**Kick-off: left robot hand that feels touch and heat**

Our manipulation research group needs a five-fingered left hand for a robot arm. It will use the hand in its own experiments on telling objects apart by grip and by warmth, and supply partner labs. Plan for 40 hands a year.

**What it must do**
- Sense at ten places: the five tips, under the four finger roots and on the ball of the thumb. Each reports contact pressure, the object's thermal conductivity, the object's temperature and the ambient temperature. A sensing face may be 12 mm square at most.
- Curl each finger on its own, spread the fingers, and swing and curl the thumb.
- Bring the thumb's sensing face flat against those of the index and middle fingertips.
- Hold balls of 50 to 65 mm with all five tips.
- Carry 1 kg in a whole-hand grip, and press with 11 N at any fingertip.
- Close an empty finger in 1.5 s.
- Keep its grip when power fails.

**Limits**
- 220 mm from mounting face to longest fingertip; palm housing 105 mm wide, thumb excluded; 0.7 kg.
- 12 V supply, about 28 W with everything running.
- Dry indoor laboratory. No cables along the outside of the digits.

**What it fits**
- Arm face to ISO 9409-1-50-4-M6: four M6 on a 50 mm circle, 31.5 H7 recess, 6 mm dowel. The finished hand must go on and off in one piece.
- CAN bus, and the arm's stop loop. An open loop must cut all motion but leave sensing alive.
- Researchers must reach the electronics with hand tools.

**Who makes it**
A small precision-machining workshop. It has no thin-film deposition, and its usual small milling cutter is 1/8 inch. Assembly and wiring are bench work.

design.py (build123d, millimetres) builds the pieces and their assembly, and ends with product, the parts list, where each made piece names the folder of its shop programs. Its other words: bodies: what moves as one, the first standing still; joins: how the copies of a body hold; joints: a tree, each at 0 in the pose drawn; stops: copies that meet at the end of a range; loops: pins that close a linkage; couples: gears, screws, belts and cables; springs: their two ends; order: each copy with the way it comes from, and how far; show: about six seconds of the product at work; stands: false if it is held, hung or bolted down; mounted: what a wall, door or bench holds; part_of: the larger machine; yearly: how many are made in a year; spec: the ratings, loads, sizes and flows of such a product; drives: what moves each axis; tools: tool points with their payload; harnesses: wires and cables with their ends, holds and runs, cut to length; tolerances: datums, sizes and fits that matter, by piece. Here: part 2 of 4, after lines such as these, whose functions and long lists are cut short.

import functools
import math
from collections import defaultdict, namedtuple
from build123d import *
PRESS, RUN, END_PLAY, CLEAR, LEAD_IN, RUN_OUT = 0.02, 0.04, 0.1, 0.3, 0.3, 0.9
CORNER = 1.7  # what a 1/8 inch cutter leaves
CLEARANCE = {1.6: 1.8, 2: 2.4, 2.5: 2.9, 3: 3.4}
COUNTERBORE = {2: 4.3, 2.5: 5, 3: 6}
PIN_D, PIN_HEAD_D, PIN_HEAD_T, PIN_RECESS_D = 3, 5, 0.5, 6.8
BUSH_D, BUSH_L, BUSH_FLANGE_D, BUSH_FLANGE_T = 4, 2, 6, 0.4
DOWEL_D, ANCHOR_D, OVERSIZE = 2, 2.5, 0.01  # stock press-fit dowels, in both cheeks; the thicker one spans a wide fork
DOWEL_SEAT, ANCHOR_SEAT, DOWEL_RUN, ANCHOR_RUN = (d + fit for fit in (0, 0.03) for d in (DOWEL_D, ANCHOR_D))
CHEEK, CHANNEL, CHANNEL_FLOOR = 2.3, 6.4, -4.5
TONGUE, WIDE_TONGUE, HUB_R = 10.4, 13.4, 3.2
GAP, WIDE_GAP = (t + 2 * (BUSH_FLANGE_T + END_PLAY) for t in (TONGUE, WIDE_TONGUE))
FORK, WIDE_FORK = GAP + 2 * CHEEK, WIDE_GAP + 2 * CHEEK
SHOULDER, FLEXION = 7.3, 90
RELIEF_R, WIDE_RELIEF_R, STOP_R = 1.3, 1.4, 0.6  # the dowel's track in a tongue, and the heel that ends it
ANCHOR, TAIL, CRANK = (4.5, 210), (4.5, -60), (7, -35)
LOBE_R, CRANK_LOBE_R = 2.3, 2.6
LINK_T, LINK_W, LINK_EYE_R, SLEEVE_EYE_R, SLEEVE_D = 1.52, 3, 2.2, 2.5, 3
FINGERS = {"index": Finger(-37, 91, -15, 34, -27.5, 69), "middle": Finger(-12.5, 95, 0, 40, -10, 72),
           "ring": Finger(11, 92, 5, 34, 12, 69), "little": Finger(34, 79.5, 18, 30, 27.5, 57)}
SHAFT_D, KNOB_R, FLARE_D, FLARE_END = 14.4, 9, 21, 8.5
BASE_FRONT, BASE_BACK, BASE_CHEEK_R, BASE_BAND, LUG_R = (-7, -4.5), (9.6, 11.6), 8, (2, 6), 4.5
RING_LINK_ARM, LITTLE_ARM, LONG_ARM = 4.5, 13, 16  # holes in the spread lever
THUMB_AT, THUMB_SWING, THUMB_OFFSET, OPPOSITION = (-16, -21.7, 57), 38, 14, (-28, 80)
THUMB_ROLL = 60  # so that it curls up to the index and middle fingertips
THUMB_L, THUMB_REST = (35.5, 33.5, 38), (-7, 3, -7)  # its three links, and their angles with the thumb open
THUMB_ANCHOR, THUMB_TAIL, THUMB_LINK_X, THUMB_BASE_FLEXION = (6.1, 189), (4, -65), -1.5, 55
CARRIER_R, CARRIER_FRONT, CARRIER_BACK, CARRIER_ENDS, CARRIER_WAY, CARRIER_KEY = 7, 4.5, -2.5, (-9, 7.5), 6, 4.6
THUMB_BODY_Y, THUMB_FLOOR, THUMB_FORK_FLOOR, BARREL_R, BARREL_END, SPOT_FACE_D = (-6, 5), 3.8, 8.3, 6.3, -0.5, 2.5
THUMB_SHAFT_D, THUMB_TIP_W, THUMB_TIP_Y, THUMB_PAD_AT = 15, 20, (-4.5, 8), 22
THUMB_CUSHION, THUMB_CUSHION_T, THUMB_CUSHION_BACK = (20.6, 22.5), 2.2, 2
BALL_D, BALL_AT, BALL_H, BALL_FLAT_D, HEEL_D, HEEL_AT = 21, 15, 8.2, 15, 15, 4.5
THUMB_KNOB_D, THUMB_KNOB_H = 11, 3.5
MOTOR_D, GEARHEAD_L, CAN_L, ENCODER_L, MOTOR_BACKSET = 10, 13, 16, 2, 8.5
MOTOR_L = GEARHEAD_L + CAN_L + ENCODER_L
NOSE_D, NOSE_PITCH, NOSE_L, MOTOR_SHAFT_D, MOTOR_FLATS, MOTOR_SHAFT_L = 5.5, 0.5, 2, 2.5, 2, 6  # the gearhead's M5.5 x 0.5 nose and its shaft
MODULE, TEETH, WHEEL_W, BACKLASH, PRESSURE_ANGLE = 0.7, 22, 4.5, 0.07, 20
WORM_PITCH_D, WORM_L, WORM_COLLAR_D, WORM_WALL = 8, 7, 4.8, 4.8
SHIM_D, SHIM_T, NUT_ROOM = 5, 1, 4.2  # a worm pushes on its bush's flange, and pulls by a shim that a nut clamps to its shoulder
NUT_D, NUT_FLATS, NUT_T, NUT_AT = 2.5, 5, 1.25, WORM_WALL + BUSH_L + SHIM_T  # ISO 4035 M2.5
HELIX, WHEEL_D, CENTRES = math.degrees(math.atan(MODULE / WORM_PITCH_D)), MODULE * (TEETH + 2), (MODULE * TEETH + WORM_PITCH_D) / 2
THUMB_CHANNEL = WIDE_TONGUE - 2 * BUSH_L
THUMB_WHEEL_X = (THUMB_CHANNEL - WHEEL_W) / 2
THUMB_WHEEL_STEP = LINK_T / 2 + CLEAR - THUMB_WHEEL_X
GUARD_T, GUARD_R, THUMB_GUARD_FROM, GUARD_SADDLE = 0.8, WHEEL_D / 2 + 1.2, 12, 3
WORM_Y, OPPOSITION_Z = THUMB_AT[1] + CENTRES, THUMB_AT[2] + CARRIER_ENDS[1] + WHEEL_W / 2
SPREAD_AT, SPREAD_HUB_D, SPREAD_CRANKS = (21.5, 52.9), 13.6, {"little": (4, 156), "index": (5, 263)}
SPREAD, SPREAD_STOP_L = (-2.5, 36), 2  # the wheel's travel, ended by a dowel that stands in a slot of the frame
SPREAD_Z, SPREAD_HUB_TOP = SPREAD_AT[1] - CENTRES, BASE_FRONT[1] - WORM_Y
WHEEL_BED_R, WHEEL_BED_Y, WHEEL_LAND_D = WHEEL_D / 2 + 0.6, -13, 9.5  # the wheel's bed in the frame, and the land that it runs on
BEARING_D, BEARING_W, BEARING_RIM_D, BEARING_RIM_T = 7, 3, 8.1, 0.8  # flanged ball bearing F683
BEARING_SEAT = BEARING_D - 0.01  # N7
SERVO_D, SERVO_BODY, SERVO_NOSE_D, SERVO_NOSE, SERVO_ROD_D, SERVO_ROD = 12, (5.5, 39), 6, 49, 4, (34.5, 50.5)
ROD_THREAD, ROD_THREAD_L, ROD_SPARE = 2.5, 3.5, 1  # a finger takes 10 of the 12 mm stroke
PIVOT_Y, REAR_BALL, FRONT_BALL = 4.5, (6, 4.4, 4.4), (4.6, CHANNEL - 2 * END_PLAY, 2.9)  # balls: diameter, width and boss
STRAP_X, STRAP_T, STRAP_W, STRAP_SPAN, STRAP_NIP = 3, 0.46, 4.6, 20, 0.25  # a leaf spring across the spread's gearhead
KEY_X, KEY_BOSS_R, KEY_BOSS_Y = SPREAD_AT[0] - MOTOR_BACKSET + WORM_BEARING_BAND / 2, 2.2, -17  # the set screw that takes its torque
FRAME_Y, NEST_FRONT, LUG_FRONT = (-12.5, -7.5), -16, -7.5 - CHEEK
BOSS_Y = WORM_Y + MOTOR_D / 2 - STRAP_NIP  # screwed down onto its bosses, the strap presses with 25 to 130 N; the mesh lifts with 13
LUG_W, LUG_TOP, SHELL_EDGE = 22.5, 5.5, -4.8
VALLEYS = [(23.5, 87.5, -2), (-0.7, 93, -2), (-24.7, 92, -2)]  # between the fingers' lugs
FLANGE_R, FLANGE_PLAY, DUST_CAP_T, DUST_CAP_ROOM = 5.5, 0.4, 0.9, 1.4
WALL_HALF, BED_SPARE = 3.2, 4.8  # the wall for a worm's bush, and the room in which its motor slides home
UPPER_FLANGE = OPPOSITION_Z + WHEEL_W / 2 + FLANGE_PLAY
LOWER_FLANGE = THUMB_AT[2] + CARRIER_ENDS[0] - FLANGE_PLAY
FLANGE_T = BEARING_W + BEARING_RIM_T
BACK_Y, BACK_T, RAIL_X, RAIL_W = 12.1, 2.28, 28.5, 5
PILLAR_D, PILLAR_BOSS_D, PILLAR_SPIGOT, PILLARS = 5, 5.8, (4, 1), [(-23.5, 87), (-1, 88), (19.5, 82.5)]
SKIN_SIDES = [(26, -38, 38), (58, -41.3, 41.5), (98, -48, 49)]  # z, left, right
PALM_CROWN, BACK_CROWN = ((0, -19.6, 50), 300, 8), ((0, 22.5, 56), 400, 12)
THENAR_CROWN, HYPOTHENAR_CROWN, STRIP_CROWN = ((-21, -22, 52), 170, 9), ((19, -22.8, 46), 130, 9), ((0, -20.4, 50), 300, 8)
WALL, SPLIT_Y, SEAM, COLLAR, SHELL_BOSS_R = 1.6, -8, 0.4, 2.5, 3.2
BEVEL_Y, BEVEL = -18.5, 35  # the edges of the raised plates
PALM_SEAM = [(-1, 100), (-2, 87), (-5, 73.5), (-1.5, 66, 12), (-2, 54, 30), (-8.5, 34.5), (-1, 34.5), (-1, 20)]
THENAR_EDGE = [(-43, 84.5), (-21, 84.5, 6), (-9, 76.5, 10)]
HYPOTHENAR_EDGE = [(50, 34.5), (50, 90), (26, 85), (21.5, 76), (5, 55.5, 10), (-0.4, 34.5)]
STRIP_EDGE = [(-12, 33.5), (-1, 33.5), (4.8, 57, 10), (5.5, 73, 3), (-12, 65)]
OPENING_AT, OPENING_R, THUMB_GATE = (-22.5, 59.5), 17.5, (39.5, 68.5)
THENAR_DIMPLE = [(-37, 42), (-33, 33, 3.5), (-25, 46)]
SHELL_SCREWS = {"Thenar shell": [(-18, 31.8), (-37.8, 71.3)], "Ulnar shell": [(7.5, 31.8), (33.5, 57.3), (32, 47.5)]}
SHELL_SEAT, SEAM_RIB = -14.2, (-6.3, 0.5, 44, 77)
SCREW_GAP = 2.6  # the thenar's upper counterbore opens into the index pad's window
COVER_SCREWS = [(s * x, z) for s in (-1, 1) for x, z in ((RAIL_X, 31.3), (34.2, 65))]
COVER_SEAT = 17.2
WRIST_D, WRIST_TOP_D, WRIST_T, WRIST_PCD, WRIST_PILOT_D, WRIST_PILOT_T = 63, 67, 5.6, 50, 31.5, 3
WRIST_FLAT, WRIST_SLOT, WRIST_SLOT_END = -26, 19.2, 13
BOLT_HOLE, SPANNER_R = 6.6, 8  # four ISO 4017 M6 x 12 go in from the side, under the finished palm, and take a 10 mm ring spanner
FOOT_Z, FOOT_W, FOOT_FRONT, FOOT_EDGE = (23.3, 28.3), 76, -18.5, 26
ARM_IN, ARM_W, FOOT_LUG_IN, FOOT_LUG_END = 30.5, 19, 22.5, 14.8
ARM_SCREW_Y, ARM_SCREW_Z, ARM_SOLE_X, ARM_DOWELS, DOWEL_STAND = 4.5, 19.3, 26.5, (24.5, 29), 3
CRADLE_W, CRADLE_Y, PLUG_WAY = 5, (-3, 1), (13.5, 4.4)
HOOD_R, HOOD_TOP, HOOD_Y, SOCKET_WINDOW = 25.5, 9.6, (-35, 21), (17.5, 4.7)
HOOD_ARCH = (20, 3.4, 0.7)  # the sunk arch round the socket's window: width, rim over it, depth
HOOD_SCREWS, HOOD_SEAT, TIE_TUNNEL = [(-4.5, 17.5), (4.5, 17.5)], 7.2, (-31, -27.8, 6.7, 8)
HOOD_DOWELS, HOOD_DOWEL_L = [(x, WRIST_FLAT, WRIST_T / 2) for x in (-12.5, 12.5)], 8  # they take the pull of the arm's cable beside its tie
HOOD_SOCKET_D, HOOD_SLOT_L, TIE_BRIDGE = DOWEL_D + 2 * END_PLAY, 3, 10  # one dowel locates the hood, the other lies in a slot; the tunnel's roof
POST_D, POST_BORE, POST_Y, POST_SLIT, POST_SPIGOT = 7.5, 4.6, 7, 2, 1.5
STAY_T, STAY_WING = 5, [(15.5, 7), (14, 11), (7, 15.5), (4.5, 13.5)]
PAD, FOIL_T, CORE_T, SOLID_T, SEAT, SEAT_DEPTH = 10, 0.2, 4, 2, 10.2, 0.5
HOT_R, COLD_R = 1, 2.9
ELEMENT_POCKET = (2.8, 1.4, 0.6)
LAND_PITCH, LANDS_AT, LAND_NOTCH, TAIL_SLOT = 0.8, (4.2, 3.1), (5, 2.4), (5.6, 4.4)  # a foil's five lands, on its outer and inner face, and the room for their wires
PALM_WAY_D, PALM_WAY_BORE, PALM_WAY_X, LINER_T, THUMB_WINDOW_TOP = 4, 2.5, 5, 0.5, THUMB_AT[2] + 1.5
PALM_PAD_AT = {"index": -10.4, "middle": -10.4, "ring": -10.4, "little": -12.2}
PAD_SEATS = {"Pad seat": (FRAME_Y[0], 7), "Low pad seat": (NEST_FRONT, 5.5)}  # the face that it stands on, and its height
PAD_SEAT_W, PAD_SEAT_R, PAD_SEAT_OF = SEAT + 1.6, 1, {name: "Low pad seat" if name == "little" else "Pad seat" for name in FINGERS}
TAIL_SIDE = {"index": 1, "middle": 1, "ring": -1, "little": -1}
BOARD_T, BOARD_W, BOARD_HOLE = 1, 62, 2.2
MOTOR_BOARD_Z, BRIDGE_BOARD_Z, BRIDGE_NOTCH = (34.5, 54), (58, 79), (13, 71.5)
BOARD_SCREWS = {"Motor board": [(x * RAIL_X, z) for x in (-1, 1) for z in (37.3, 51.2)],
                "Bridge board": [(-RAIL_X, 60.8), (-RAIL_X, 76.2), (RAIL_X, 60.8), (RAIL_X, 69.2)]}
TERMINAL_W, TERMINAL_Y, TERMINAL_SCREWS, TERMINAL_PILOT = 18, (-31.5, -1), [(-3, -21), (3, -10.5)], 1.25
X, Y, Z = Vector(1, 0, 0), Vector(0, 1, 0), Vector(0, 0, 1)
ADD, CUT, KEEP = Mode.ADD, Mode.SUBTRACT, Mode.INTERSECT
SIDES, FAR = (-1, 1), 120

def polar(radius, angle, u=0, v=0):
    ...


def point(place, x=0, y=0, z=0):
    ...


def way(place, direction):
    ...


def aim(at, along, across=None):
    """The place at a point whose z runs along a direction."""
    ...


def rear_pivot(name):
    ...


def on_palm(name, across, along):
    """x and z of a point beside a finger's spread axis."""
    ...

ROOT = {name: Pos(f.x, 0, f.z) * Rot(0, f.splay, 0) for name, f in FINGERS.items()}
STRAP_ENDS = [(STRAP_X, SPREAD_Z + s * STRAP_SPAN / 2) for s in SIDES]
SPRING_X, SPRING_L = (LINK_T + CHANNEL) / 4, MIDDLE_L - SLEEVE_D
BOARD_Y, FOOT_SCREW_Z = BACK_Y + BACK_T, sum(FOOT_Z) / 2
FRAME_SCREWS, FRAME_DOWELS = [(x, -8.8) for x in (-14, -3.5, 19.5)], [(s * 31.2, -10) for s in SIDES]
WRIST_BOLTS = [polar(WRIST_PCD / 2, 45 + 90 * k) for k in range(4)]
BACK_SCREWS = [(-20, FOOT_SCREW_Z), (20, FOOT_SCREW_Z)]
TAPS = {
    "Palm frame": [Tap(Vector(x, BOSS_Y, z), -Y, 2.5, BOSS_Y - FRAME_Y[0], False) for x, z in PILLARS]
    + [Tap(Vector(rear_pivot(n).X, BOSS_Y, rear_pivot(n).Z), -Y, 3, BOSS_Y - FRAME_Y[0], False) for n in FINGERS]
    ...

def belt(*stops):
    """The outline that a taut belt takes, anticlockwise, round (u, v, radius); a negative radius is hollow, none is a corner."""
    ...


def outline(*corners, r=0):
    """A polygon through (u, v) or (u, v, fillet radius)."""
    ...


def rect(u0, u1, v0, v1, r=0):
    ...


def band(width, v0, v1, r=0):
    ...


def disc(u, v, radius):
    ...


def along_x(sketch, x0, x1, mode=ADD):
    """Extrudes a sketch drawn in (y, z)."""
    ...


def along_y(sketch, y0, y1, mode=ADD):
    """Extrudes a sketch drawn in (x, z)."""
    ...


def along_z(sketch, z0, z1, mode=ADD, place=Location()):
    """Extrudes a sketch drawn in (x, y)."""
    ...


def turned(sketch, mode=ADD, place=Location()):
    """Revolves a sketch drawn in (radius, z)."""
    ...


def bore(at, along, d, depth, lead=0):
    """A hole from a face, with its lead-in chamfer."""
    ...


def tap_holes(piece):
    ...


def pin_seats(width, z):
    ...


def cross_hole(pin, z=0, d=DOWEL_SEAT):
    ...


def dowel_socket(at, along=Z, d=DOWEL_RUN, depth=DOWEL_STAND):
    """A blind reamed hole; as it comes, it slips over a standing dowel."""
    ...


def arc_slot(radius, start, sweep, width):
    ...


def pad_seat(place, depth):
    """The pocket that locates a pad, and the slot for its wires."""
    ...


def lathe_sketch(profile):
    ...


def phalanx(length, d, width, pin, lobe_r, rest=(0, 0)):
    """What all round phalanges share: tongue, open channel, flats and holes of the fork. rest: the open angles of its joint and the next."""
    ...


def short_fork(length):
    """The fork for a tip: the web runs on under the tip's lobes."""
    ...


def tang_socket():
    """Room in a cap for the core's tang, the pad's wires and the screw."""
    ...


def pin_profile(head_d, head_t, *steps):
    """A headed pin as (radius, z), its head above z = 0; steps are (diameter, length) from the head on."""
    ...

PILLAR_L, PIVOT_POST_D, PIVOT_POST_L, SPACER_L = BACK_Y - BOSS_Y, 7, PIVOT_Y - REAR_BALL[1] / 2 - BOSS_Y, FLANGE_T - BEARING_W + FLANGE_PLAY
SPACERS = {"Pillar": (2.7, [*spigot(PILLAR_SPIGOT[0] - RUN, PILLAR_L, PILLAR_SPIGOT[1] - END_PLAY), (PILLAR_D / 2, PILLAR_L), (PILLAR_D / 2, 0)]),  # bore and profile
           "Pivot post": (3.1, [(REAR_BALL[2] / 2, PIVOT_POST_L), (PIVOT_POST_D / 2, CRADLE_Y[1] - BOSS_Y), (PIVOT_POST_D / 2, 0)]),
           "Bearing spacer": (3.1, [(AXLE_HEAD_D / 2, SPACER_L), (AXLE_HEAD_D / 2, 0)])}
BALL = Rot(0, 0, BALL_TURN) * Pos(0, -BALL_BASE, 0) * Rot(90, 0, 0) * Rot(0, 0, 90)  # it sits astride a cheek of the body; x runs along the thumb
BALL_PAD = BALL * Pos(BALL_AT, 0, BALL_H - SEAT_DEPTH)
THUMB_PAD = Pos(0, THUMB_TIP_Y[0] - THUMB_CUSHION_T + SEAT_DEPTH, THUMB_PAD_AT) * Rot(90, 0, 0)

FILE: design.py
def make_thumb_body():
    length, (front, back), half = THUMB_L[0], THUMB_BODY_Y, WIDE_FORK / 2
    wall, window = length + WORM_WALL, WHEEL_W / 2 + 0.6
    with BuildPart() as body:
        along_z(belt((-half, front - 2), (half, front - 2), (THUMB_WHEEL_X, CENTRES, BARREL_R), (-half + 2, back, 2)), -10, wall + BUSH_L)
        along_x(belt((0, 0, -front - 1), (THUMB_FLOOR + 1 + CORNER, BARREL_END - CORNER, -CORNER), (CENTRES + BARREL_R + 0.5, BARREL_END),
                     (CENTRES + BARREL_R - 3, wall + BUSH_L - 3, 3.5),
                     (front + 6.5, wall + BUSH_L + 0.5 - 6.5, 6.5), (front + 4, 3, 4)), -FAR, FAR, KEEP)
        along_y(band(GAP, -FAR, FAR), -FAR, THUMB_FLOOR, CUT)
        along_y(band(GAP, -FAR, BARREL_END), -FAR, FAR, CUT)
        along_y(band(WIDE_GAP, length - FLARE_END, FAR, CORNER), -FAR, THUMB_FORK_FLOOR, CUT)
        along_y(rect(THUMB_WHEEL_X - window, THUMB_WHEEL_X + window, length - 5.5, wall, CORNER), 0, CENTRES, CUT)  # the wheel reaches the worm
        for d, end, lead in ((MOTOR_D + 0.03, wall, LEAD_IN), (BUSH_D, FAR, 0)):
            bore((THUMB_WHEEL_X, CENTRES, BARREL_END), Z, d, end - BARREL_END, lead)
        for s in SIDES:
            bore((s * FORK / 2, 0, 0), s * X, PIN_RECESS_D, 5)
        pin_seats(FORK, 0)
        pin_seats(WIDE_FORK, length)
        cross_hole(ANCHOR, length, ANCHOR_SEAT)
        bore(TAPS["Thumb body"][0].at, -X, SPOT_FACE_D, 5)  # the set screw that keys the worm bearing is reached from outside
        tap_holes("Thumb body")
    return body.part


def make_thumb_phalanx():
    with BuildPart() as link:
        add(phalanx(THUMB_L[1], THUMB_SHAFT_D, WIDE_TONGUE, THUMB_TAIL, LOBE_R, THUMB_REST[1:]))
        along_y(band(THUMB_CHANNEL, -FAR, WHEEL_D / 2 + 2, CORNER), -FAR, FAR, CUT)
        short_fork(THUMB_L[1])
    return link.part


def knob_profile():
    r, rise = THUMB_KNOB_D / 2, THUMB_KNOB_H - 0.5
    return [(r - rise, THUMB_KNOB_H), (r, THUMB_KNOB_H - rise, rise), (r, 0)]


def make_thumb_knob():
    with BuildPart() as knob:
        turned(lathe_sketch(knob_profile()))
        bore((0, 0, 0), Z, PIN_HEAD_D + 0.1, PIN_HEAD_T + CLEAR)  # centres on the stub pin's head
    return knob.part


def make_bearing_cap():
    """Slides over a flange of the frame and keeps dust from its bearing."""
    r, open_end = FLANGE_R + END_PLAY, NEST_FRONT - THUMB_AT[1] - CLEAR
    with BuildPart() as cap:
        along_z(belt((0, 0, r + DUST_CAP_T), (r + DUST_CAP_T, open_end), (-r - DUST_CAP_T, open_end)), CLEAR - FLANGE_T, DUST_CAP_ROOM + DUST_CAP_T)
        fillet(cap.faces().sort_by(Axis.Z)[-1].edges().filter_by(lambda e: e.center().Y < open_end - 1), 1.2)
        along_z(belt((0, 0, r), (r, FAR), (-r, FAR)), -FLANGE_T, 0, CUT)
        along_z(belt((0, 0, 2.5), (2.5, FAR), (-2.5, FAR)), 0, DUST_CAP_ROOM, CUT)
    return cap.part


def make_wheel_cap():
    """The upper bearing cap, with a skirt round the opposition wheel."""
    roof, open_end = -FLANGE_T, NEST_FRONT - THUMB_AT[1] - CLEAR
    hem, inner = roof - FLANGE_PLAY - WHEEL_W + CLEAR, GUARD_R - GUARD_T
    with BuildPart() as cap:
        turned(outline((FLANGE_R, roof), (inner, roof), (inner, hem), (GUARD_R, hem), (GUARD_R, roof + GUARD_T, GUARD_T), (FLANGE_R, roof + 2 * GUARD_T)), place=Rot(0, 0, 90))
        along_z(band(FAR, open_end, FAR), -FAR, FAR, CUT)
        along_z(rect(-GUARD_R, -inner, 0, CENTRES - WALL_HALF - CLEAR), hem, roof)  # on the thumb's side it goes on to the worm's wall
        along_z(belt((0, 0, FLANGE_R + CLEAR), (FLANGE_R + CLEAR, FAR), (-FLANGE_R - CLEAR, FAR)), -FAR, FAR, CUT)
        add(make_bearing_cap())
    return cap.part


def make_thumb_wheel_guard():
    """Glued to a cheek of the thumb body and under the worm's wall: a ribbed plate that rests on the anchor dowel, and a band round the wheel."""
    length, face, inner = THUMB_L[0], THUMB_BODY_Y[0], GUARD_R - GUARD_T
    left, right, fork = THUMB_WHEEL_X + THUMB_WHEEL_STEP, THUMB_CHANNEL / 2 - 0.5, length - FLARE_END
    (rib, anchor), wall = polar(*ANCHOR, 0, length), length + WORM_WALL
    with BuildPart() as guard:
        along_x(rect(face, THUMB_FORK_FLOOR, wall, FAR), left, right)
        along_x(disc(0, length, GUARD_R), left, right, KEEP)
        along_x(rect(0, THUMB_FORK_FLOOR, wall, wall + BUSH_L), left, right)
        along_x(disc(0, length, inner) & rect(rib, FAR, 0, FAR), left, right, CUT)
        along_x(rect(face, rib, THUMB_GUARD_FROM, wall), left, right)
        along_x(rect(face + GUARD_T, 0, anchor - GUARD_SADDLE / 2, anchor + GUARD_SADDLE / 2, 1.2), left, right, CUT)
        along_y(outline((-0.4, THUMB_GUARD_FROM), (GAP / 2, THUMB_GUARD_FROM), (GAP / 2, fork), (right, fork), (right, fork + 3), (-0.4, fork + 3)), face, face + GUARD_T)
        along_z(rect(GAP / 2 - GUARD_T, GAP / 2, face, THUMB_FLOOR), THUMB_GUARD_FROM, fork - CORNER)
    return guard.part


def make_thumb_ball():
    face = THUMB_BODY_Y[0]
    bent = Rot(-THUMB_REST[0] - THUMB_BASE_FLEXION, 0, 0) * Pos(0, 0, -THUMB_OFFSET) * Rot(0, 0, -THUMB_ROLL) * Rot(0, 90, 0)
    with BuildPart() as ball:
        turned(lathe_sketch([(BALL_FLAT_D / 2, BALL_H), (BALL_D / 2, 0, 13)]), place=BALL * Pos(BALL_AT, 0, 0))
        turned(lathe_sketch([(2, BALL_H - 1), (HEEL_D / 2, 0, 7.5)]), place=BALL * Pos(HEEL_AT, 0, 0))
        along_z(rect(-WIDE_FORK / 2, FAR, face, FAR), -FAR, FAR, CUT)
        along_y(rect(CLEAR / 2 - GAP / 2, -3, BALL_AT + 4, BALL_AT + 9, 0.5), face, face + 0.8)  # key behind the cheek
        along_x(disc(0, 0, THUMB_ANCHOR[0] + LOBE_R + 0.5), -GAP / 2, GAP / 2, CUT)  # the carrier's lobes swing here
        along_z(disc(0, 0, GUARD_R + CLEAR), CARRIER_ENDS[0], CARRIER_ENDS[1] + WHEEL_W + 2, CUT, bent)  # and, fully bent, its hub and the wheel's cap
        along_x(outline((0, 0), (face - 2, 0), (face - 1.5, 5), (face + 1, BALL_AT + 2)), -3, 0, CUT)  # and the base link
        pad_seat(BALL_PAD, 4)
        along_y(rect(-GAP / 2, -2, BALL_AT - TAIL_SLOT[0] / 2, BALL_AT + TAIL_SLOT[0] / 2), face - 4.8, face, CUT)  # wire way
    return ball.part


def make_thumb_tip_shell():
    with BuildPart() as shell:
        along_y(belt((-FORK / 2 - 1, SHOULDER), (FORK / 2 + 1, SHOULDER), (0, THUMB_L[2] - THUMB_TIP_W / 2, THUMB_TIP_W / 2)), *THUMB_TIP_Y)
        for end, radius in ((-1, 6), (0, 2.5)):
            fillet(shell.faces().sort_by(Axis.Y)[end].edges().filter_by(lambda e: e.center().Z > SHOULDER + 1), radius)
        for s in SIDES:  # rebates for the cushion
            along_y(rect(s * (THUMB_CUSHION[0] / 2 - THUMB_CUSHION_T - END_PLAY), s * FAR, 0, SHOULDER + THUMB_CUSHION[1] + 0.7), -FAR, THUMB_CUSHION_BACK + END_PLAY, CUT)
        tang_socket()
        along_y(band(TAIL_SLOT[0], 0, THUMB_PAD_AT - 3), THUMB_TIP_Y[0], 0, CUT)  # wire way
        pad_seat(THUMB_PAD, 7)
    return shell.part


def make_thumb_cushion():
    """Wraps round the front and both flanks of the tip shell."""
    (width, length), front = THUMB_CUSHION, THUMB_TIP_Y[0]
    with BuildPart() as cushion:
        along_z(outline((-width / 2, front - THUMB_CUSHION_T, 4), (width / 2, front - THUMB_CUSHION_T, 4), (width / 2, FAR), (-width / 2, FAR)), SHOULDER + 0.5, SHOULDER + 0.5 + length)
        fillet(cushion.edges().filter_by(Plane.XY), 1.2)
        along_z(band(FAR, THUMB_CUSHION_BACK, FAR), 0, FAR, CUT)
        along_z(band(width - 2 * THUMB_CUSHION_T, front, FAR), 0, FAR, CUT)
        pad_seat(THUMB_PAD, 7)
    return cushion.part


# ================================================================ palm frames
def nest(x, z, heading, rim=0):
    """The bed of a gearmotor and its worm, which points along heading; worm and motor slide home along it."""
    half = MOTOR_D / 2 + 0.05 + rim
    return rect(x + heading * (WORM_WALL + rim), x - heading * (MOTOR_BACKSET + MOTOR_L + BED_SPARE + rim), z - half, z + half, CORNER)


def make_palm_frame():
    (front, back), (tx, ty, _), (wx, wz), foot, wall = FRAME_Y, THUMB_AT, SPREAD_AT, FOOT_Z[1], WORM_WALL + BUSH_L
    with BuildPart() as frame:
        crest = [on_palm(name, s * (LUG_W / 2 - 2), SHELL_EDGE - WALL - CLEAR) for name in reversed(FINGERS) for s in (1, -1)]
        along_y(outline((-33.5, foot), (33.5, foot), (35, 47), (38.5, 68), *crest[1:-1], (-40.8, 82), (-39.8, 70), (-35, 47)), front, back)
        wing = [(LUG_W / 2 - 4, -11, 0), (LUG_W / 2 - 4, SHELL_EDGE + CLEAR, 0), (LUG_W / 2, SHELL_EDGE + CLEAR, 0), (LUG_W / 2 - 2, -2, 2)]
        lugs = [(*on_palm(name, 0, LUG_TOP - 9), 9) for name in reversed(FINGERS)]
        along_y(belt((0, 75), *((*on_palm("little", x, z), r) for x, z, r in wing), *(stop for pair in zip(lugs, VALLEYS) for stop in pair), lugs[-1],
                     *((*on_palm("index", -x, z), r) for x, z, r in reversed(wing))), LUG_FRONT, back)
        for x, z in PILLARS:
            along_y(rect(x - PILLAR_BOSS_D / 2, x + PILLAR_BOSS_D / 2, z - 6, z), front, back)
            along_y(disc(x, z, PILLAR_BOSS_D / 2), front, BOSS_Y)
            bore((x, BOSS_Y, z), -Y, *PILLAR_SPIGOT)
        along_y(rect(-33, 33, foot, SPREAD_Z), back, BOSS_Y)
        along_y(belt(*((x, z, STRAP_W / 2) for x, z in STRAP_ENDS)), back, BOSS_Y)
        # beds of the two gearmotors and the spread wheel
        along_y(nest(wx, SPREAD_Z, 1, 1.2), NEST_FRONT, front)
        along_y(disc(KEY_X, SPREAD_Z, KEY_BOSS_R), KEY_BOSS_Y, front)
        along_y(rect(wx - WHEEL_BED_R - 1.2, wx + wall, SPREAD_Z, OPPOSITION_Z), NEST_FRONT, front)
        along_y(nest(tx, OPPOSITION_Z, -1, 1.2), NEST_FRONT, front)
        along_z(band(PAD_SEAT_W, -PAD_SEAT_W / 2, PAD_SEAT_W / 2, PAD_SEAT_R), 0, back - NEST_FRONT, place=on_pad_seat("little", back))
        along_y(rect(tx - 8, tx + 8, UPPER_FLANGE, OPPOSITION_Z + MOTOR_D / 2 + 1.25), NEST_FRONT, front)
        for x, z, heading in ((wx, SPREAD_Z, 1), (tx, OPPOSITION_Z, -1)):
            along_y(rect(x, x + heading * wall, z - 4, z + 4), WORM_Y - WALL_HALF, WORM_Y + WALL_HALF)
        along_y(rect(tx - WORM_WALL, tx + 9.5, LOWER_FLANGE, UPPER_FLANGE), -FAR, front, CUT)
        along_y(rect(tx - 10, tx, LOWER_FLANGE, UPPER_FLANGE), -FAR, WORM_Y - WALL_HALF, CUT)
        for face, s in ((LOWER_FLANGE, -1), (UPPER_FLANGE, 1)):
            along_z(belt((tx, ty, FLANGE_R), (tx + FLANGE_R, front), (tx - FLANGE_R, front)), face, face + s * FLANGE_T)
            bore((tx, ty, face + s * FLANGE_T), -s * Z, BEARING_RIM_D + CLEAR, BEARING_RIM_T)
            bore((tx, ty, face + s * BEARING_W), -s * Z, BEARING_SEAT, BEARING_W, LEAD_IN)
        for x, z, heading, under in ((wx, SPREAD_Z, 1, 0), (tx, OPPOSITION_Z, -1, END_PLAY)):
            along_y(nest(x, z, heading), WORM_Y - MOTOR_D / 2 - under, 0, CUT)
            bore((x + heading * wall, WORM_Y, z), -heading * X, BUSH_D, 4)
        along_y(disc(wx, wz, WHEEL_BED_R), WHEEL_BED_Y, 0, CUT)  # it opens a window beside the shell's screw bosses
        along_y(rect(wx - 6, wx + 5, wz, OPPOSITION_Z), WHEEL_BED_Y, 0, CUT)
        along_y(disc(wx, wz, WHEEL_LAND_D / 2), WHEEL_BED_Y, WORM_Y - WHEEL_W / 2 - END_PLAY)
        bore((wx, NEST_FRONT, wz), Y, PIN_D, 5)
        (arm, crank), over = SPREAD_CRANKS["little"], math.degrees((RELIEF_R - DOWEL_D / 2) / SPREAD_CRANKS["little"][0])
        along_y(Pos(wx, wz) * arc_slot(arm, crank - SPREAD[1] + over, SPREAD[1] - SPREAD[0] - 2 * over, 2 * RELIEF_R), -FAR, 0, CUT)
        along_y(rect(wx + wall, FAR, SPREAD_Z - NUT_ROOM, SPREAD_Z + NUT_ROOM, CORNER), -FAR, FAR, CUT)
        # the thumb's motor and wires pass here
        along_y(outline((-FAR, THUMB_GATE[0]), (tx - 8.2, THUMB_GATE[0], CORNER), (tx - 8.2, LOWER_FLANGE + 1, 1), (tx + 4, LOWER_FLANGE + 1, CORNER), (tx + 4, THUMB_WINDOW_TOP, CORNER),
                        (tx - wall, THUMB_WINDOW_TOP, 1), (tx - wall, OPPOSITION_Z + NUT_ROOM, CORNER), (tx - 16, OPPOSITION_Z + NUT_ROOM, CORNER),
                        (tx - 19, OPPOSITION_Z + 2.4), (-FAR, OPPOSITION_Z + 2.4)), NEST_FRONT, FAR, CUT)
        for name, side in TAIL_SIDE.items():
            along_y(disc(*on_palm(name, side * PALM_WAY_X, PALM_PAD_AT[name]), PALM_WAY_D / 2), -FAR, FAR, CUT)
            bore(point(ROOT[name], 0, LUG_FRONT), Y, PIN_D, CHEEK, LEAD_IN)
        bore(point(ROOT["middle"], 0, front, -LITTLE_ARM), Y, DOWEL_SEAT, back - front)
        for x, y in FRAME_DOWELS:
            dowel_socket((x, y, foot))
        tap_holes("Palm frame")
    return frame.part


def from_back(corners):
    """Palm coordinates (x, z) as they lie on a plate whose top faces the back of the hand."""
    return [(c[0], -c[1], *c[2:]) for c in corners]


def make_back_frame():
    outer, inner = RAIL_X + RAIL_W / 2, RAIL_X - RAIL_W / 2
    with BuildPart() as plate:
        lugs = [(f.x, f.z, LUG_R) for f in FINGERS.values()]
        along_z(belt(*from_back([(-outer + 2, FOOT_Z[0] + 2, 2), (-outer - 8, 54, -8), (*COVER_SCREWS[1], 3), lugs[0], (-26, 103, -10), lugs[1], (0, 103.5, -10), lugs[2],
                                 (26.5, 95, -10), lugs[3], (*COVER_SCREWS[3], 3), (outer + 8, 54, -8), (outer - 2, FOOT_Z[0] + 2, 2)])), 0, BACK_T)
        along_z(outline(*from_back([(-inner, FOOT_Z[1]), (inner, FOOT_Z[1]), (inner, 73), (22.5, 74), (22.5, 78.5), (15, 78.5), (15, 85.5), (4, 85.5),
                                    (-1, 83), (-6, 88), (-17.5, 88), (-21, 83), (-inner, 83)]), r=1.5), 0, BACK_T, CUT)
        with Locations(*from_back(PILLARS + BACK_SCREWS)):
            Hole(SPACERS["Pillar"][0] / 2)
        with Locations(*from_back([lug[:2] for lug in lugs])):
            Hole(PIN_D / 2)
        tap_holes("Back frame")
    return plate.part


# ================================================================ shells
def on_pad_seat(name, y):
    """A place on a palm pad's axis."""
    return ROOT[name] * Pos(0, y, PALM_PAD_AT[name]) * Rot(90, 0, 0) * Rot(0, 0, 90 * TAIL_SIDE[name])


def make_pad_seat(name):
    """Carries a palm pad on the frame, so that the shells come off over it. Its spigot lines the wires' hole."""
    height, half = PAD_SEATS[name][1], PAD_SEAT_W / 2
    with BuildPart() as seat:
        along_z(band(PAD_SEAT_W, -half, half, PAD_SEAT_R), 0, height + SEAT_DEPTH)
        along_z(disc(0, -PALM_WAY_X, TAIL_SLOT[1] / 2), 0, 1)
        along_z(disc(0, -PALM_WAY_X, (PALM_WAY_D - END_PLAY) / 2), FRAME_Y[0] - FRAME_Y[1] - CLEAR, 0)
        pad_seat(Pos(0, 0, height), height - 1)
        bore((0, -PALM_WAY_X, 1), -Z, PALM_WAY_BORE, FAR, LEAD_IN)
    return seat.part


def skin(wall=0, crowns=(PALM_CROWN, BACK_CROWN)):
    """The palm's outer body between two crowns, or its room if wall is given."""
    left, right = [(x + wall, z) for z, x, _ in SKIN_SIDES], [(x - wall, z) for z, _, x in SKIN_SIDES]
    with BuildPart() as body:
        with BuildSketch(Plane.XZ):
            with BuildLine():
                ThreePointArc(*left)
                ThreePointArc(*right)
                Line(left[0], right[0])
                Line(left[-1], right[-1])
            make_face()
        extrude(amount=40, both=True)
        for s, (apex, radius, _) in zip(SIDES, crowns):
            with Locations(Vector(apex) - s * radius * Y):
                Sphere(radius - wall, mode=KEEP)
        for s, (_, _, edge) in zip(SIDES, crowns):
            fillet([e for e in body.edges() if e.center().Y * s > 0 and abs((e @ 0).Z - (e @ 1).Z) > 10], edge - wall)
    return body.part


def palm_outline(inset=0):
    """The shells seen from the palm: their top edge steps from finger to finger."""
    edge = [on_palm(name, s * (LUG_W / 2 + 0.2), SHELL_EDGE - inset) for name in reversed(FINGERS) for s in (1, -1)]
    edge[1:3] = [(edge[1][0] - 0.7 - inset, edge[1][1] + 0.2), (edge[2][0] - inset, edge[2][1])]
    return outline((-60, FOOT_Z[1] + 0.2 - inset), (60, FOOT_Z[1] + 0.2 - inset), on_palm("little", 25, SHELL_EDGE - inset), *edge[1:-1], on_palm("index", -25, SHELL_EDGE - inset))


def raised(crown, edge):
    with BuildPart() as plan:
        along_y(edge, BEVEL_Y, SPLIT_Y + 1)
        extrude(plan.faces().sort_by(Axis.Y)[0], BEVEL_Y - crown[0][1] + 1, taper=BEVEL)
    with BuildPart() as plate:
        add(skin(-0.4, [crown]))
        add(plan.part, mode=KEEP)
    return plate.part


def pad_window(finger, rim=0):
    """Cuts the window for a palm pad's seat; with a rim, the place of the collar that stands on the frame round it."""
    half, place = PAD_SEAT_W / 2 + CLEAR + rim, on_pad_seat(finger, PAD_SEATS[PAD_SEAT_OF[finger]][0])
    for window in (band(2 * half, -half, half, PAD_SEAT_R + CLEAR + rim), band(TAIL_SLOT[0] + 2 * rim, -half - 1.4, 0, TAIL_SLOT[1] / 2 + CLEAR + rim)):
        along_z(window, 0 if rim else -FAR, FAR, CUT, place)


def palm_room(y0, y1, screws, boss_y, boss_r, pads=()):
    """The room in a shell, round its screw bosses, its collars and the rib along the palm's seam."""
    with BuildPart() as room:
        add(skin(WALL))
        for x, z in screws:
            along_y(disc(x, z, boss_r), *boss_y, CUT)
        for finger in pads:
            pad_window(finger, COLLAR)
        along_y(rect(*SEAM_RIB), -FAR, FRAME_Y[0], CUT)
        along_y(palm_outline(WALL), y0, y1, KEEP)
    return room.part


def finger_mouth():
    along_y(outline((-35, 60), (35, 60), (41, 68), (43, 100), (-45, 100), (-42.8, 80)), LUG_FRONT - CLEAR, BOARD_Y + CLEAR, CUT)


def palm_shell(name, side, plates, pads):
    seam = [(c[0] + side * SEAM / 2, c[1] + (side * SEAM / 2 if c[1] < 40 else 0), *c[2:]) for c in PALM_SEAM]
    with BuildPart() as shell:
        add(skin())
        along_y(rect(-side * 12, side * FAR, 0, FAR), -FAR, SPLIT_Y + 2, KEEP)
        for crown, edge in plates:
            add(raised(crown, edge))
        along_y(outline(*seam, (side * FAR, 20), (side * FAR, 100)), -FAR, SPLIT_Y - SEAM / 2, KEEP)
        along_y(palm_outline(), -FAR, FAR, KEEP)
        add(palm_room(-FAR, SPLIT_Y + 2, SHELL_SCREWS[name], (-FAR, FRAME_Y[0]), SHELL_BOSS_R, pads), mode=CUT)
        finger_mouth()
        for x, z in PILLARS:
            along_y(rect(x - 7, x + 6, z - 8, FAR), FRAME_Y[0] - CLEAR, 0, CUT)
        along_y(nest(SPREAD_AT[0], SPREAD_Z, 1, 1.4), NEST_FRONT - CLEAR, 0, CUT)
        along_y(nest(THUMB_AT[0], OPPOSITION_Z, -1, 1.4), NEST_FRONT - CLEAR, 0, CUT)
        for x, z in SHELL_SCREWS[name]:
            along_y(disc(x, z, COUNTERBORE[2] / 2), -FAR, SHELL_SEAT, CUT)
            bore((x, SHELL_SEAT, z), Y, CLEARANCE[2], FRAME_Y[0] - SHELL_SEAT)
        for finger in pads:
            pad_window(finger)
    return shell.part

def make_thenar_shell():
    mound = outline(*THENAR_EDGE, (10, 63), (10, 20), (-FAR, 20), (-FAR, 42), *THENAR_DIMPLE, (-41, 60))
    pads = ("index", "middle")
    with BuildPart() as opening:
        turned(outline((0, 0), (OPENING_R, 0), (OPENING_R, 19), (OPENING_R + 4, 24), (0, 24)), place=aim((OPENING_AT[0], 0, OPENING_AT[1]), -Y, -X))
        along_y(rect(-FAR, OPENING_AT[0], *THUMB_GATE), -FAR, FAR)
        along_y(disc(*SHELL_SCREWS["Thenar shell"][1], SHELL_BOSS_R), -FAR, FRAME_Y[0], CUT)
        for finger in pads:
            pad_window(finger, COLLAR)
    with BuildPart() as shell:
        add(palm_shell("Thenar shell", -1, [(THENAR_CROWN, mound)], pads))
        add(opening.part, mode=CUT)
        along_y(rect(OPENING_AT[0] - 1, THUMB_AT[0] + CARRIER_R + 0.5, LOWER_FLANGE - FLANGE_T - 2.7, UPPER_FLANGE + FLANGE_T + 2.7, 1), -FAR, FAR, CUT)
        along_z(disc(*THUMB_AT[:2], CARRIER_R + 1.8), LOWER_FLANGE, THUMB_AT[2], CUT)
        along_y(rect(THUMB_AT[0], THUMB_AT[0] + GUARD_R + CLEAR, THUMB_AT[2], UPPER_FLANGE + 2 * GUARD_T, 1.5), -FAR, FAR, CUT)  # it goes on over the wheel's cap
        along_y(Pos(*SHELL_SCREWS["Thenar shell"][1]) * band(SCREW_GAP, 0, COUNTERBORE[2]), -FAR, SHELL_SEAT, CUT)
    return shell.part


def make_ulnar_shell():
    with BuildPart() as shell:
        add(palm_shell("Ulnar shell", 1, [(STRIP_CROWN, outline(*STRIP_EDGE)), (HYPOTHENAR_CROWN, outline(*HYPOTHENAR_EDGE))], ("ring", "little")))
        along_z(rect(-LUG_W, -PAD_SEAT_W / 2, -FAR, 0), SHELL_EDGE, 0, CUT, ROOT["ring"])  # the ring finger's edge runs on to the seam
    return shell.part


def make_back_cover():
    sole = FOOT_Z[1] + 0.2
    with BuildPart() as room:
        add(palm_room(SPLIT_Y - 1, FAR, COVER_SCREWS, (BOARD_Y, FAR), 2.9))
        along_z(band(FAR, BOARD_Y + CLEAR, FAR), 0, sole + 1, CUT)
    with BuildPart() as cover:
        add(skin())
        along_y(palm_outline(), SPLIT_Y + SEAM / 2, FAR, KEEP)
        add(room.part, mode=CUT)
        finger_mouth()
        for x, z in PILLARS:
            along_y(disc(x, z, PILLAR_D / 2 + CLEAR), 0, BOARD_Y + 1.8, CUT)
        for x, z in COVER_SCREWS:
            along_y(disc(x, z, COUNTERBORE[2] / 2), COVER_SEAT, FAR, CUT)
            bore((x, BOARD_Y, z), Y, CLEARANCE[2], COVER_SEAT - BOARD_Y)
    return cover.part


# ================================================================ wrist
def wrist_profile():
    pilot = (WRIST_PILOT_D - PRESS) / 2  # ISO 9409-1: 31.5 h7, for the arm's H7 recess
    return [(WRIST_TOP_D / 2, WRIST_T), (WRIST_TOP_D / 2, WRIST_T - 1), (WRIST_D / 2, 0), (pilot, 0), (pilot, 0.5 - WRIST_PILOT_T), (pilot - 0.5, -WRIST_PILOT_T)]


def make_wrist_flange():
    with BuildPart() as flange:
        turned(lathe_sketch(wrist_profile()), place=Rot(0, 0, -90))
        along_z(band(FAR, -FAR, WRIST_FLAT), 0, FAR, CUT)
        along_z(band(WRIST_SLOT, -FAR, WRIST_SLOT_END, 9), -FAR, FAR, CUT)
        with Locations((0, 0, WRIST_T)):
            with Locations(*WRIST_BOLTS):  # ISO 9409-1-50-4-M6
                Hole(BOLT_HOLE / 2)
            with Locations((0, WRIST_PCD / 2)):  # its 6 mm dowel
                Hole(6 / 2)
            with Locations(*((s * x, 0) for s in SIDES for x in ARM_DOWELS)):
                Hole(DOWEL_SEAT / 2)
        with Locations(Rot(180, 0, 0)):
            with GridLocations(2 * ARM_SOLE_X, 2 * ARM_SCREW_Y, 2, 2):
                CounterBoreHole(CLEARANCE[3] / 2, COUNTERBORE[3] / 2, 3.2)
        for at in HOOD_DOWELS:
            dowel_socket(at, Y, DOWEL_SEAT, HOOD_DOWEL_L / 2)
        tap_holes("Wrist flange")
    return flange.part


def make_wrist_arm():
    with BuildPart() as arm:
        along_y(outline((17.5, WRIST_T), (WRIST_TOP_D / 2, WRIST_T), (FOOT_W / 2, 13, 14), (FOOT_W / 2, FOOT_EDGE), (ARM_IN, FOOT_Z[0]), (ARM_IN, 13, CORNER),
                        (23, 13, 1), (23, 10.5, CORNER), (17.5, 6.6)), -ARM_W / 2, ARM_W / 2)
        for s in SIDES:
            bore((FOOT_W / 2, s * ARM_SCREW_Y, ARM_SCREW_Z), -X, CLEARANCE[3], 10)
            bore((FOOT_W / 2, s * ARM_SCREW_Y, ARM_SCREW_Z), -X, COUNTERBORE[3], 3.5)
        for x in ARM_DOWELS:
            dowel_socket((x, 0, WRIST_T))
        tap_holes("Wrist arm")
    return arm.part


SCALLOP_TILT = 35


def make_palm_foot():
    (low, high), half = FOOT_Z, FOOT_W / 2
    with BuildPart() as foot:
        along_z(outline((-half, FOOT_FRONT, 12), (half, FOOT_FRONT, 12), (half, BACK_Y, 2), (-half, BACK_Y, 2)), low, high)
        for s in SIDES:
            along_y(outline((s * ARM_IN, low), (s * half, FOOT_EDGE), (s * half, low)), -FAR, FAR, CUT)
            along_x(outline((-9, low), (-9, FOOT_LUG_END, 4), (9, FOOT_LUG_END, 4), (9, low)), s * FOOT_LUG_IN, s * (ARM_IN - RUN / 2))
        along_z(disc(0, -50, 50), -6, 6, CUT, Pos(-19, FOOT_FRONT, high - 0.6) * Rot(SCALLOP_TILT, 0, 0))  # scallop under the thenar
        along_z(band(3.6, -FAR, FOOT_FRONT + 2, CORNER), low, high, CUT)
        bore((0, POST_Y, low), Z, POST_D + CLEAR, high - low, LEAD_IN)  # the post lines this hole for the supply wires
        along_z(band(PLUG_WAY[0], POST_Y - PLUG_WAY[1] / 2, POST_Y + PLUG_WAY[1] / 2, CORNER), low, high, CUT)  # their plug passes here
        for pivot in map(rear_pivot, FINGERS):  # cradles take the servos' thrust from the pivot posts
            along_y(rect(pivot.X - CRADLE_W / 2, pivot.X + CRADLE_W / 2, high, pivot.Z - 2.8), *CRADLE_Y)
            along_y(disc(pivot.X, pivot.Z, PIVOT_POST_D / 2), *CRADLE_Y, CUT)
        for x, y in FRAME_DOWELS:
            bore((x, y, high), -Z, DOWEL_SEAT, high - low, LEAD_IN)
        for x, y in FRAME_SCREWS:
            bore((x, y, low), Z, CLEARANCE[2.5], high - low)
            bore((x, y, low), Z, COUNTERBORE[2.5], 3)
        tap_holes("Palm foot")
    return foot.part


def spanner_room():
    for x, y in WRIST_BOLTS:
        along_z(disc(x, y, SPANNER_R), 0, FAR, CUT)


def make_wrist_hood():
    width, rim, depth = HOOD_ARCH
    with BuildPart() as arch:
        along_y(disc(0, HOOD_TOP - HOOD_R, HOOD_R - rim), HOOD_Y[0], WRIST_FLAT)
        along_y(band(width, -1, HOOD_TOP), -FAR, 0, KEEP)
        along_z(disc(0, 0, -HOOD_Y[0] - 0.5 - depth), -FAR, FAR, CUT)
    with BuildPart() as hood:
        along_y(disc(0, HOOD_TOP - HOOD_R, HOOD_R), *HOOD_Y)
        along_x(outline((-FAR, 0), (WRIST_FLAT - 0.2, 0), (WRIST_FLAT - 0.2, WRIST_T), (FAR, WRIST_T), (FAR, FAR), (-FAR, FAR)), -FAR, FAR, KEEP)
        along_z(disc(0, 0, -HOOD_Y[0] - 0.5), 0, FAR, KEEP)
        for s in SIDES:
            along_z(rect(s * 12.3, s * FAR, WRIST_FLAT - 0.2, FAR), 0, FAR, CUT)  # no feather edge
        spanner_room()
        at, (x, y, z), reach = *HOOD_DOWELS, HOOD_DOWEL_L / 2 + CLEAR
        bore(at, -Y, HOOD_SOCKET_D, reach)
        along_y(belt(*((x + s * (HOOD_SLOT_L - HOOD_SOCKET_D) / 2, z, HOOD_SOCKET_D / 2) for s in SIDES)), y - reach, y, CUT)
        add(arch.part, mode=CUT)
        along_y(band(SOCKET_WINDOW[0], -FAR, SOCKET_WINDOW[1], 1.5), -FAR, 0, CUT)
        along_z(band(WRIST_SLOT, TERMINAL_Y[0] - CLEAR, 0, 1.5), 0, WRIST_T, CUT)
        along_x(rect(*TIE_TUNNEL, 0.4), -FAR, FAR, CUT)  # the arm's cable is tied down here
        for s in SIDES:  # its mouths open upward, so that the roof ends 1 mm thick
            along_x(rect(*TIE_TUNNEL[:3], FAR, 0.4), s * TIE_BRIDGE / 2, s * FAR, CUT)
        bore((0, POST_Y, 0), Z, POST_BORE + 1, FAR)
        bore((0, POST_Y, HOOD_TOP - POST_SPIGOT), Z, POST_D + CLEAR, FAR)
        for x, y in HOOD_SCREWS:
            bore((x, y, 0), Z, CLEARANCE[2], FAR)
            bore((x, y, HOOD_SEAT), Z, COUNTERBORE[2], FAR)
        for x, y in TERMINAL_SCREWS:
            bore((x, y, WRIST_T), Z, TERMINAL_PILOT, FAR)
    return hood.part


def make_wrist_post():
    with BuildPart() as post:
        with BuildSketch():
            Circle(POST_D / 2)
            Circle(POST_BORE / 2, mode=CUT)
            Rectangle(POST_SLIT, POST_D, align=(Align.CENTER, Align.MAX), mode=CUT)
        extrude(amount=FOOT_Z[1] - HOOD_TOP + POST_SPIGOT + END_PLAY)
    return post.part


def make_post_stay():
    with BuildPart() as stay:
        along_y(outline((14, WRIST_T + CLEAR), *STAY_WING, *((-x, z) for x, z in reversed(STAY_WING)), (-14, WRIST_T + CLEAR)), POST_Y, POST_Y + STAY_T + 1)
        along_y(disc(0, HOOD_TOP - HOOD_R, HOOD_R), -FAR, FAR, CUT)
        bore((0, POST_Y, 0), Z, POST_D + 0.2, FAR)
        spanner_room()
    return stay.part


# ================================================================ pads and boards
def make_sensing_foil():
    with BuildPart() as foil:
        with BuildSketch():
            Rectangle(PAD, PAD)
        extrude(amount=FOIL_T)
    return foil.part


def make_pad_layer(thickness):
    """Its underside lies on a foil: a notch leaves the lands open, and pockets bed the two elements."""
    width, length, depth = ELEMENT_POCKET
    with BuildPart() as layer:
        with BuildSketch():
            Rectangle(PAD, PAD)
        extrude(amount=thickness)
        along_z(band(LAND_NOTCH[0], -PAD, LAND_NOTCH[1] - PAD / 2, 0.5), 0, thickness, CUT)
        for y in (0, COLD_R):
            along_z(band(width, y - length / 2, y + length / 2, 0.3), 0, depth, CUT)
    return layer.part


def board_corners(name):
    half = BOARD_W / 2
    if name == "Terminal board":
        return [(s * TERMINAL_W / 2, -y) for s, y in zip((-1, 1, 1, -1), (TERMINAL_Y[0],) * 2 + (TERMINAL_Y[1],) * 2)]
    low, high = MOTOR_BOARD_Z if name == "Motor board" else BRIDGE_BOARD_Z
    corner = [(half, high)] if name == "Motor board" else [(half, BRIDGE_NOTCH[1]), (BRIDGE_NOTCH[0], high)]
    return from_back([(-half, low), (half, low), *corner, (-half, high)])


def board_holes(name):
    return (from_back(TERMINAL_SCREWS), CLEARANCE[1.6]) if name == "Terminal board" else (from_back(BOARD_SCREWS[name]), BOARD_HOLE)


def make_board(name):
    holes, d = board_holes(name)
    with BuildPart() as board:
        along_z(outline(*board_corners(name), r=1), 0, BOARD_T)
        with Locations(*holes):
            Hole(d / 2)
    return board.part


# ================================================================ bought parts
def make_bush():
    with BuildPart() as bush:
        turned(lathe_sketch(pin_profile(BUSH_FLANGE_D, BUSH_FLANGE_T, (BUSH_D + PRESS, BUSH_L))))
        Hole(PIN_D / 2)
    return bush.part


def make_shim():
    with BuildPart() as shim:
        turned(rect((NUT_D + END_PLAY) / 2, SHIM_D / 2, 0, SHIM_T))
    return shim.part


def make_nut():
    with BuildPart() as nut:
        with BuildSketch():
            RegularPolygon(NUT_FLATS / 2, 6, major_radius=False)
            Circle(NUT_D / 2, mode=CUT)
        extrude(amount=NUT_T)
    return nut.part


def make_dowel(d, length):
    with BuildPart() as dowel:
        along_z(disc(0, 0, (d + OVERSIZE) / 2), 0, length)
        chamfer(dowel.edges().filter_by(GeomType.CIRCLE), 0.2)
    return dowel.part


def make_liner(hole, depth):
    """Keeps wires off the edges of a hole: its round lips stand out at both ends."""
    with BuildPart() as liner:
        turned(rect(hole / 2 - LINER_T, (hole - RUN) / 2, -CLEAR, depth + CLEAR, 0.2))
    return liner.part


HEADS = {("ISO4762", 2): (3.8, 2, 0.2, 1.5), ("ISO4762", 2.5): (4.5, 2.5, 0.25, 2), ("ISO4762", 3): (5.5, 3, 0.3, 2.5),  # across, high, edge, key
         ("ISO7380", 2.5): (4.7, 1.4, 1.1, 1.5), ("ISO7045", 2): (4, 1.6, 0.9, 0), ("TAPPING", 1.6): (3, 1.3, 0.6, 0), ("ISO4026", 1.6): (0, 0, 0, 0.7)}


def make_screw(standard, d, length):
    across, high, edge, key = HEADS[standard, d]
    with BuildPart() as screw:
        head = [(across / 2, high, edge), (across / 2, 0)] if across else []
        turned(outline((0, high), *head, (d / 2, 0), (d / 2, 0.25 - length), (d / 2 - 0.25, -length), (0, -length)))
        with BuildSketch(Plane.XY.offset(high)):
            if key:
                RegularPolygon(key / 2, 6, major_radius=False)
            else:
                Rectangle(d, 0.5)
                Rectangle(0.5, d)
        extrude(amount=-d / 2, mode=CUT)
    return screw.part


def make_bearing_ring(inside, outside, rim):
    with BuildPart() as ring:
        turned(rect(inside / 2, outside / 2, 0, BEARING_W))
        turned(rect(inside / 2, rim / 2, BEARING_W - BEARING_RIM_T, BEARING_W))
    return ring.part


def make_gearmotor():
    r = MOTOR_D / 2
    with BuildPart() as motor:
        turned(rect(0, r, -MOTOR_L, 0))
        chamfer(motor.edges().sort_by(Axis.Z)[0], 0.6)
        along_z(disc(0, 0, NOSE_D / 2), 0, NOSE_L)
        for joint in (-GEARHEAD_L, -GEARHEAD_L - CAN_L):
            turned(rect(r - 0.2, r, joint - 0.2, joint + 0.2), CUT)
        bore((0, 0, NOSE_L), -Z, MOTOR_SHAFT_D + RUN, NOSE_L + 4.1)
    return motor.part


def make_gearmotor_shaft():
    with BuildPart() as shaft:
        along_z(disc(0, 0, MOTOR_SHAFT_D / 2), -4, MOTOR_SHAFT_L)
        chamfer(shaft.edges().sort_by(Axis.Z)[-1], 0.4)
        for s in SIDES:
            along_x(band(FAR, NOSE_L + CLEAR, FAR), *sorted((s * MOTOR_FLATS / 2, s * FAR)), CUT)
    return shaft.part


def make_servo_case():
    (low, high), r, nose = SERVO_BODY, SERVO_D / 2, SERVO_NOSE_D / 2
    with BuildPart() as case:
        turned(outline((0, low), (r, low, 0.5), (r, high, 0.5), (nose, high + 2), (nose, SERVO_NOSE), (0, SERVO_NOSE)))
        along_y(belt((0, 0, 4.1), (3.5, low), (-3.5, low)), -1.4, 1.4)
        Sphere((REAR_BALL[0] + RUN) / 2, rotation=(90, 0, 0), mode=CUT)
        bore((0, 0, SERVO_NOSE), -Z, SERVO_ROD_D + RUN, SERVO_NOSE - SERVO_ROD[0] + ROD_SPARE)
    return case.part


def make_servo_rod():
    with BuildPart() as rod:
        along_z(disc(0, 0, SERVO_ROD_D / 2), *SERVO_ROD)
        bore((0, 0, SERVO_ROD[1]), -Z, ROD_THREAD, ROD_THREAD_L + 1)
    return rod.part


def make_rod_end(length):
    r, collar, seat = ROD_THREAD / 2, SERVO_ROD_D / 2, SERVO_ROD[1] - length
    with BuildPart() as end:
        turned(outline((0, seat - ROD_THREAD_L), (r, seat - ROD_THREAD_L), (r, seat), (collar, seat), (collar, seat + 1.2), (1.15, seat + 2), (1.15, -2), (0, -2)))
        along_x(disc(0, 0, 3.2), -1.2, 1.2)
        Sphere((FRONT_BALL[0] + RUN) / 2, rotation=(0, 90, 0), mode=CUT)
    return end.part


def make_eye_ball(d, width, boss, hole):
    with BuildPart() as ball:
        Sphere(d / 2)
        Cylinder(boss / 2, width)
        Box(d, d, width, mode=KEEP)
        Hole(hole / 2)
    return ball.part


# ================================================================ assembly, in the order in which it is done
PLACES, BODIES, STEPS = defaultdict(list), defaultdict(list, palm=[]), [[]]
JOINS, JOINTS, STOPS, LOOPS, COUPLES, DRIVES, TOOLS, SPRINGS = [], [], [], [], [], [], [], []
NAMED, FRAMES = {}, {}  # copies and places that the wiring refers to
MOTOR_TORQUE, MOTOR_RPM, GEARHEAD = (0.0009, 0.0018), 14000, 96  # coreless motor 10 x 16: N m at 0.11 and 0.22 A, free speed, three planetary stages
WORM_TORQUE = [t * GEARHEAD * 0.72 * TEETH * 0.4 for t in MOTOR_TORQUE]  # 280 MPa on the throated flanks at rated torque, 400 at peak
WORM_SPEED = MOTOR_RPM * 6 / GEARHEAD / TEETH
SERVO_TORQUE, SERVO_RPM = (0.0013, 0.0018), 22000  # coreless motor 12 x 16: N m at 0.25 and 0.35 A, and free speed
ROD_TRAVEL = 1 / 50  # a motor turn: 50:1 in two planetary stages, then a 4 x 1 ball screw
ROD_LIMIT = 293  # N, held by the servo's driver to spare the knuckle's pins
ROD_FORCE = [min(ROD_LIMIT, 1000 * t * 0.8 * 0.9 * 2 * math.pi / ROD_TRAVEL) for t in SERVO_TORQUE]
# The torques are those of the straight finger. The middle tip presses with 12 N straight and 17 N at 20 degrees, both within the rating
# Over 320 N the servo gives way, by its driver or its slipping brake, so a bump only opens the finger onto its stops
KNUCKLE_TORQUE = [force * polar(*CRANK)[0] / 1000 for force in ROD_FORCE]
KNUCKLE_SPEED = FLEXION * SERVO_RPM / 60 * ROD_TRAVEL / (polar(CRANK[0], CRANK[1] + FLEXION)[1] - polar(*CRANK)[1])


def stood(entry):
    """Heights above are from the wrist's face; the hand stands on its spigot. Lifts a point, or an entry that has one."""
    if isinstance(entry, dict):
        return {key: stood(value) if key == "at" else value for key, value in entry.items()}
    return Vector(entry) + WRIST_PILOT_T * Z


def copy(piece, place, body, **joins):
    """Adds a copy, and its joins as how=other copy."""
    PLACES[piece].append(place)
    name = f"{piece}-{len(PLACES[piece])}"
    BODIES[body].append(name)
    JOINS.extend([name, other, how] for how, other in joins.items())
    return name


def step(names, side=None, travel=12, **more):
    STEPS[-1].append({"put": names, **({"from": side, "travel": travel} if side else {}), **more})


def put(piece, place, body, side=None, travel=12, **joins):
    step([name := copy(piece, place, body, **joins)], side, travel)
    return name


def insert(piece, at, out, body, travel=12, **joins):
    """A screw, pin or bush, pushed in along its axis."""
    return put(piece, aim(at, out), body, out, travel, **joins)


def start_group():
    STEPS.append([])


def put_group(name, side=None, travel=12, **more):
    steps = STEPS.pop()
    STEPS[-1].append({"group": name, "steps": steps})
    step(["@" + name], side, travel, **more)


def hinge(name, on, moves, at, axis, span=None):
    JOINTS.append({"name": name, "type": "hinge", "on": on, "moves": moves, "at": at, "axis": axis, **({"range": span} if span else {})})


def end_stop(joint, at, *between):
    STOPS.append({"joint": joint, "at": at, "between": between})


def fit_bushes(place, width, body, seat):
    for s in SIDES:
        insert("Flanged bush", point(place, s * width / 2), way(place, s * X), body, 5, press=seat)


def fit_stub_pins(place, width, body, seat, pieces=("Stub pin", "Stub pin")):
    return [insert(piece, point(place, s * width / 2), way(place, s * X), body, press=seat) for s, piece in zip(SIDES, pieces)]


def fit_dowel(place, pin, length, body, seat, d=DOWEL_D):
    across = way(place, X)
    return put(f"Dowel {d}x{length}", aim(point(place, -length / 2, *polar(*pin)), across), body, -across, 25, press=seat)


def fit_end_stops(joint, tip, body, seat, core):
    """A short dowel in each cheek, so that the wires pass between them."""
    pegs = [put("Dowel 2x4", aim(point(tip, s * (CHANNEL / 2 + END_PLAY), *polar(*ANCHOR)), way(tip, s * X)), body, way(tip, s * X), press=seat) for s in SIDES]
    end_stop(joint, 0, core, pegs[0])


def fit_link(piece, name, tail, anchor, place, on, to, sleeve="Link sleeve", side=1):
    """A link, laid into a tongue from the back. Its sleeve, with the thin end to one side, is set in retaining compound, and so keeps its reamed bore."""
    across = way(place, X)
    start_group()
    link = put(piece, aim(tail - across * LINK_T / 2, across, anchor - tail), name)
    put(sleeve, aim(tail, side * across), name, -side * across, 8, glue=link)
    put_group(name, way(place, Y), 25)
    hinge(name, on, name, tail, across)
    LOOPS.append({"between": [name, to], "at": anchor, "axis": across})


def fit_clip(piece, place, body, seat, side=Y, name=None):
    NAMED[name or body, "clip"], FRAMES[name or body, "clip"] = put(piece, place, body, way(place, side), glue=seat), place


def fit_return_spring(joint, side, on, to):
    """It pulls the link's sleeve on a joint's tail toward the palm, and so opens the joint. Its eyes go onto the sleeves as the links are pinned."""
    top = joint * Pos(side * SPRING_X, *polar(*TAIL, 0, -SLEEVE_D / 2))
    foot = top * Pos(0, 0, -SPRING_L)
    SPRINGS.append({"copy": put("Return spring", foot, on, Y), "from": [on, stood(foot.position)], "to": [to, stood(top.position)]})
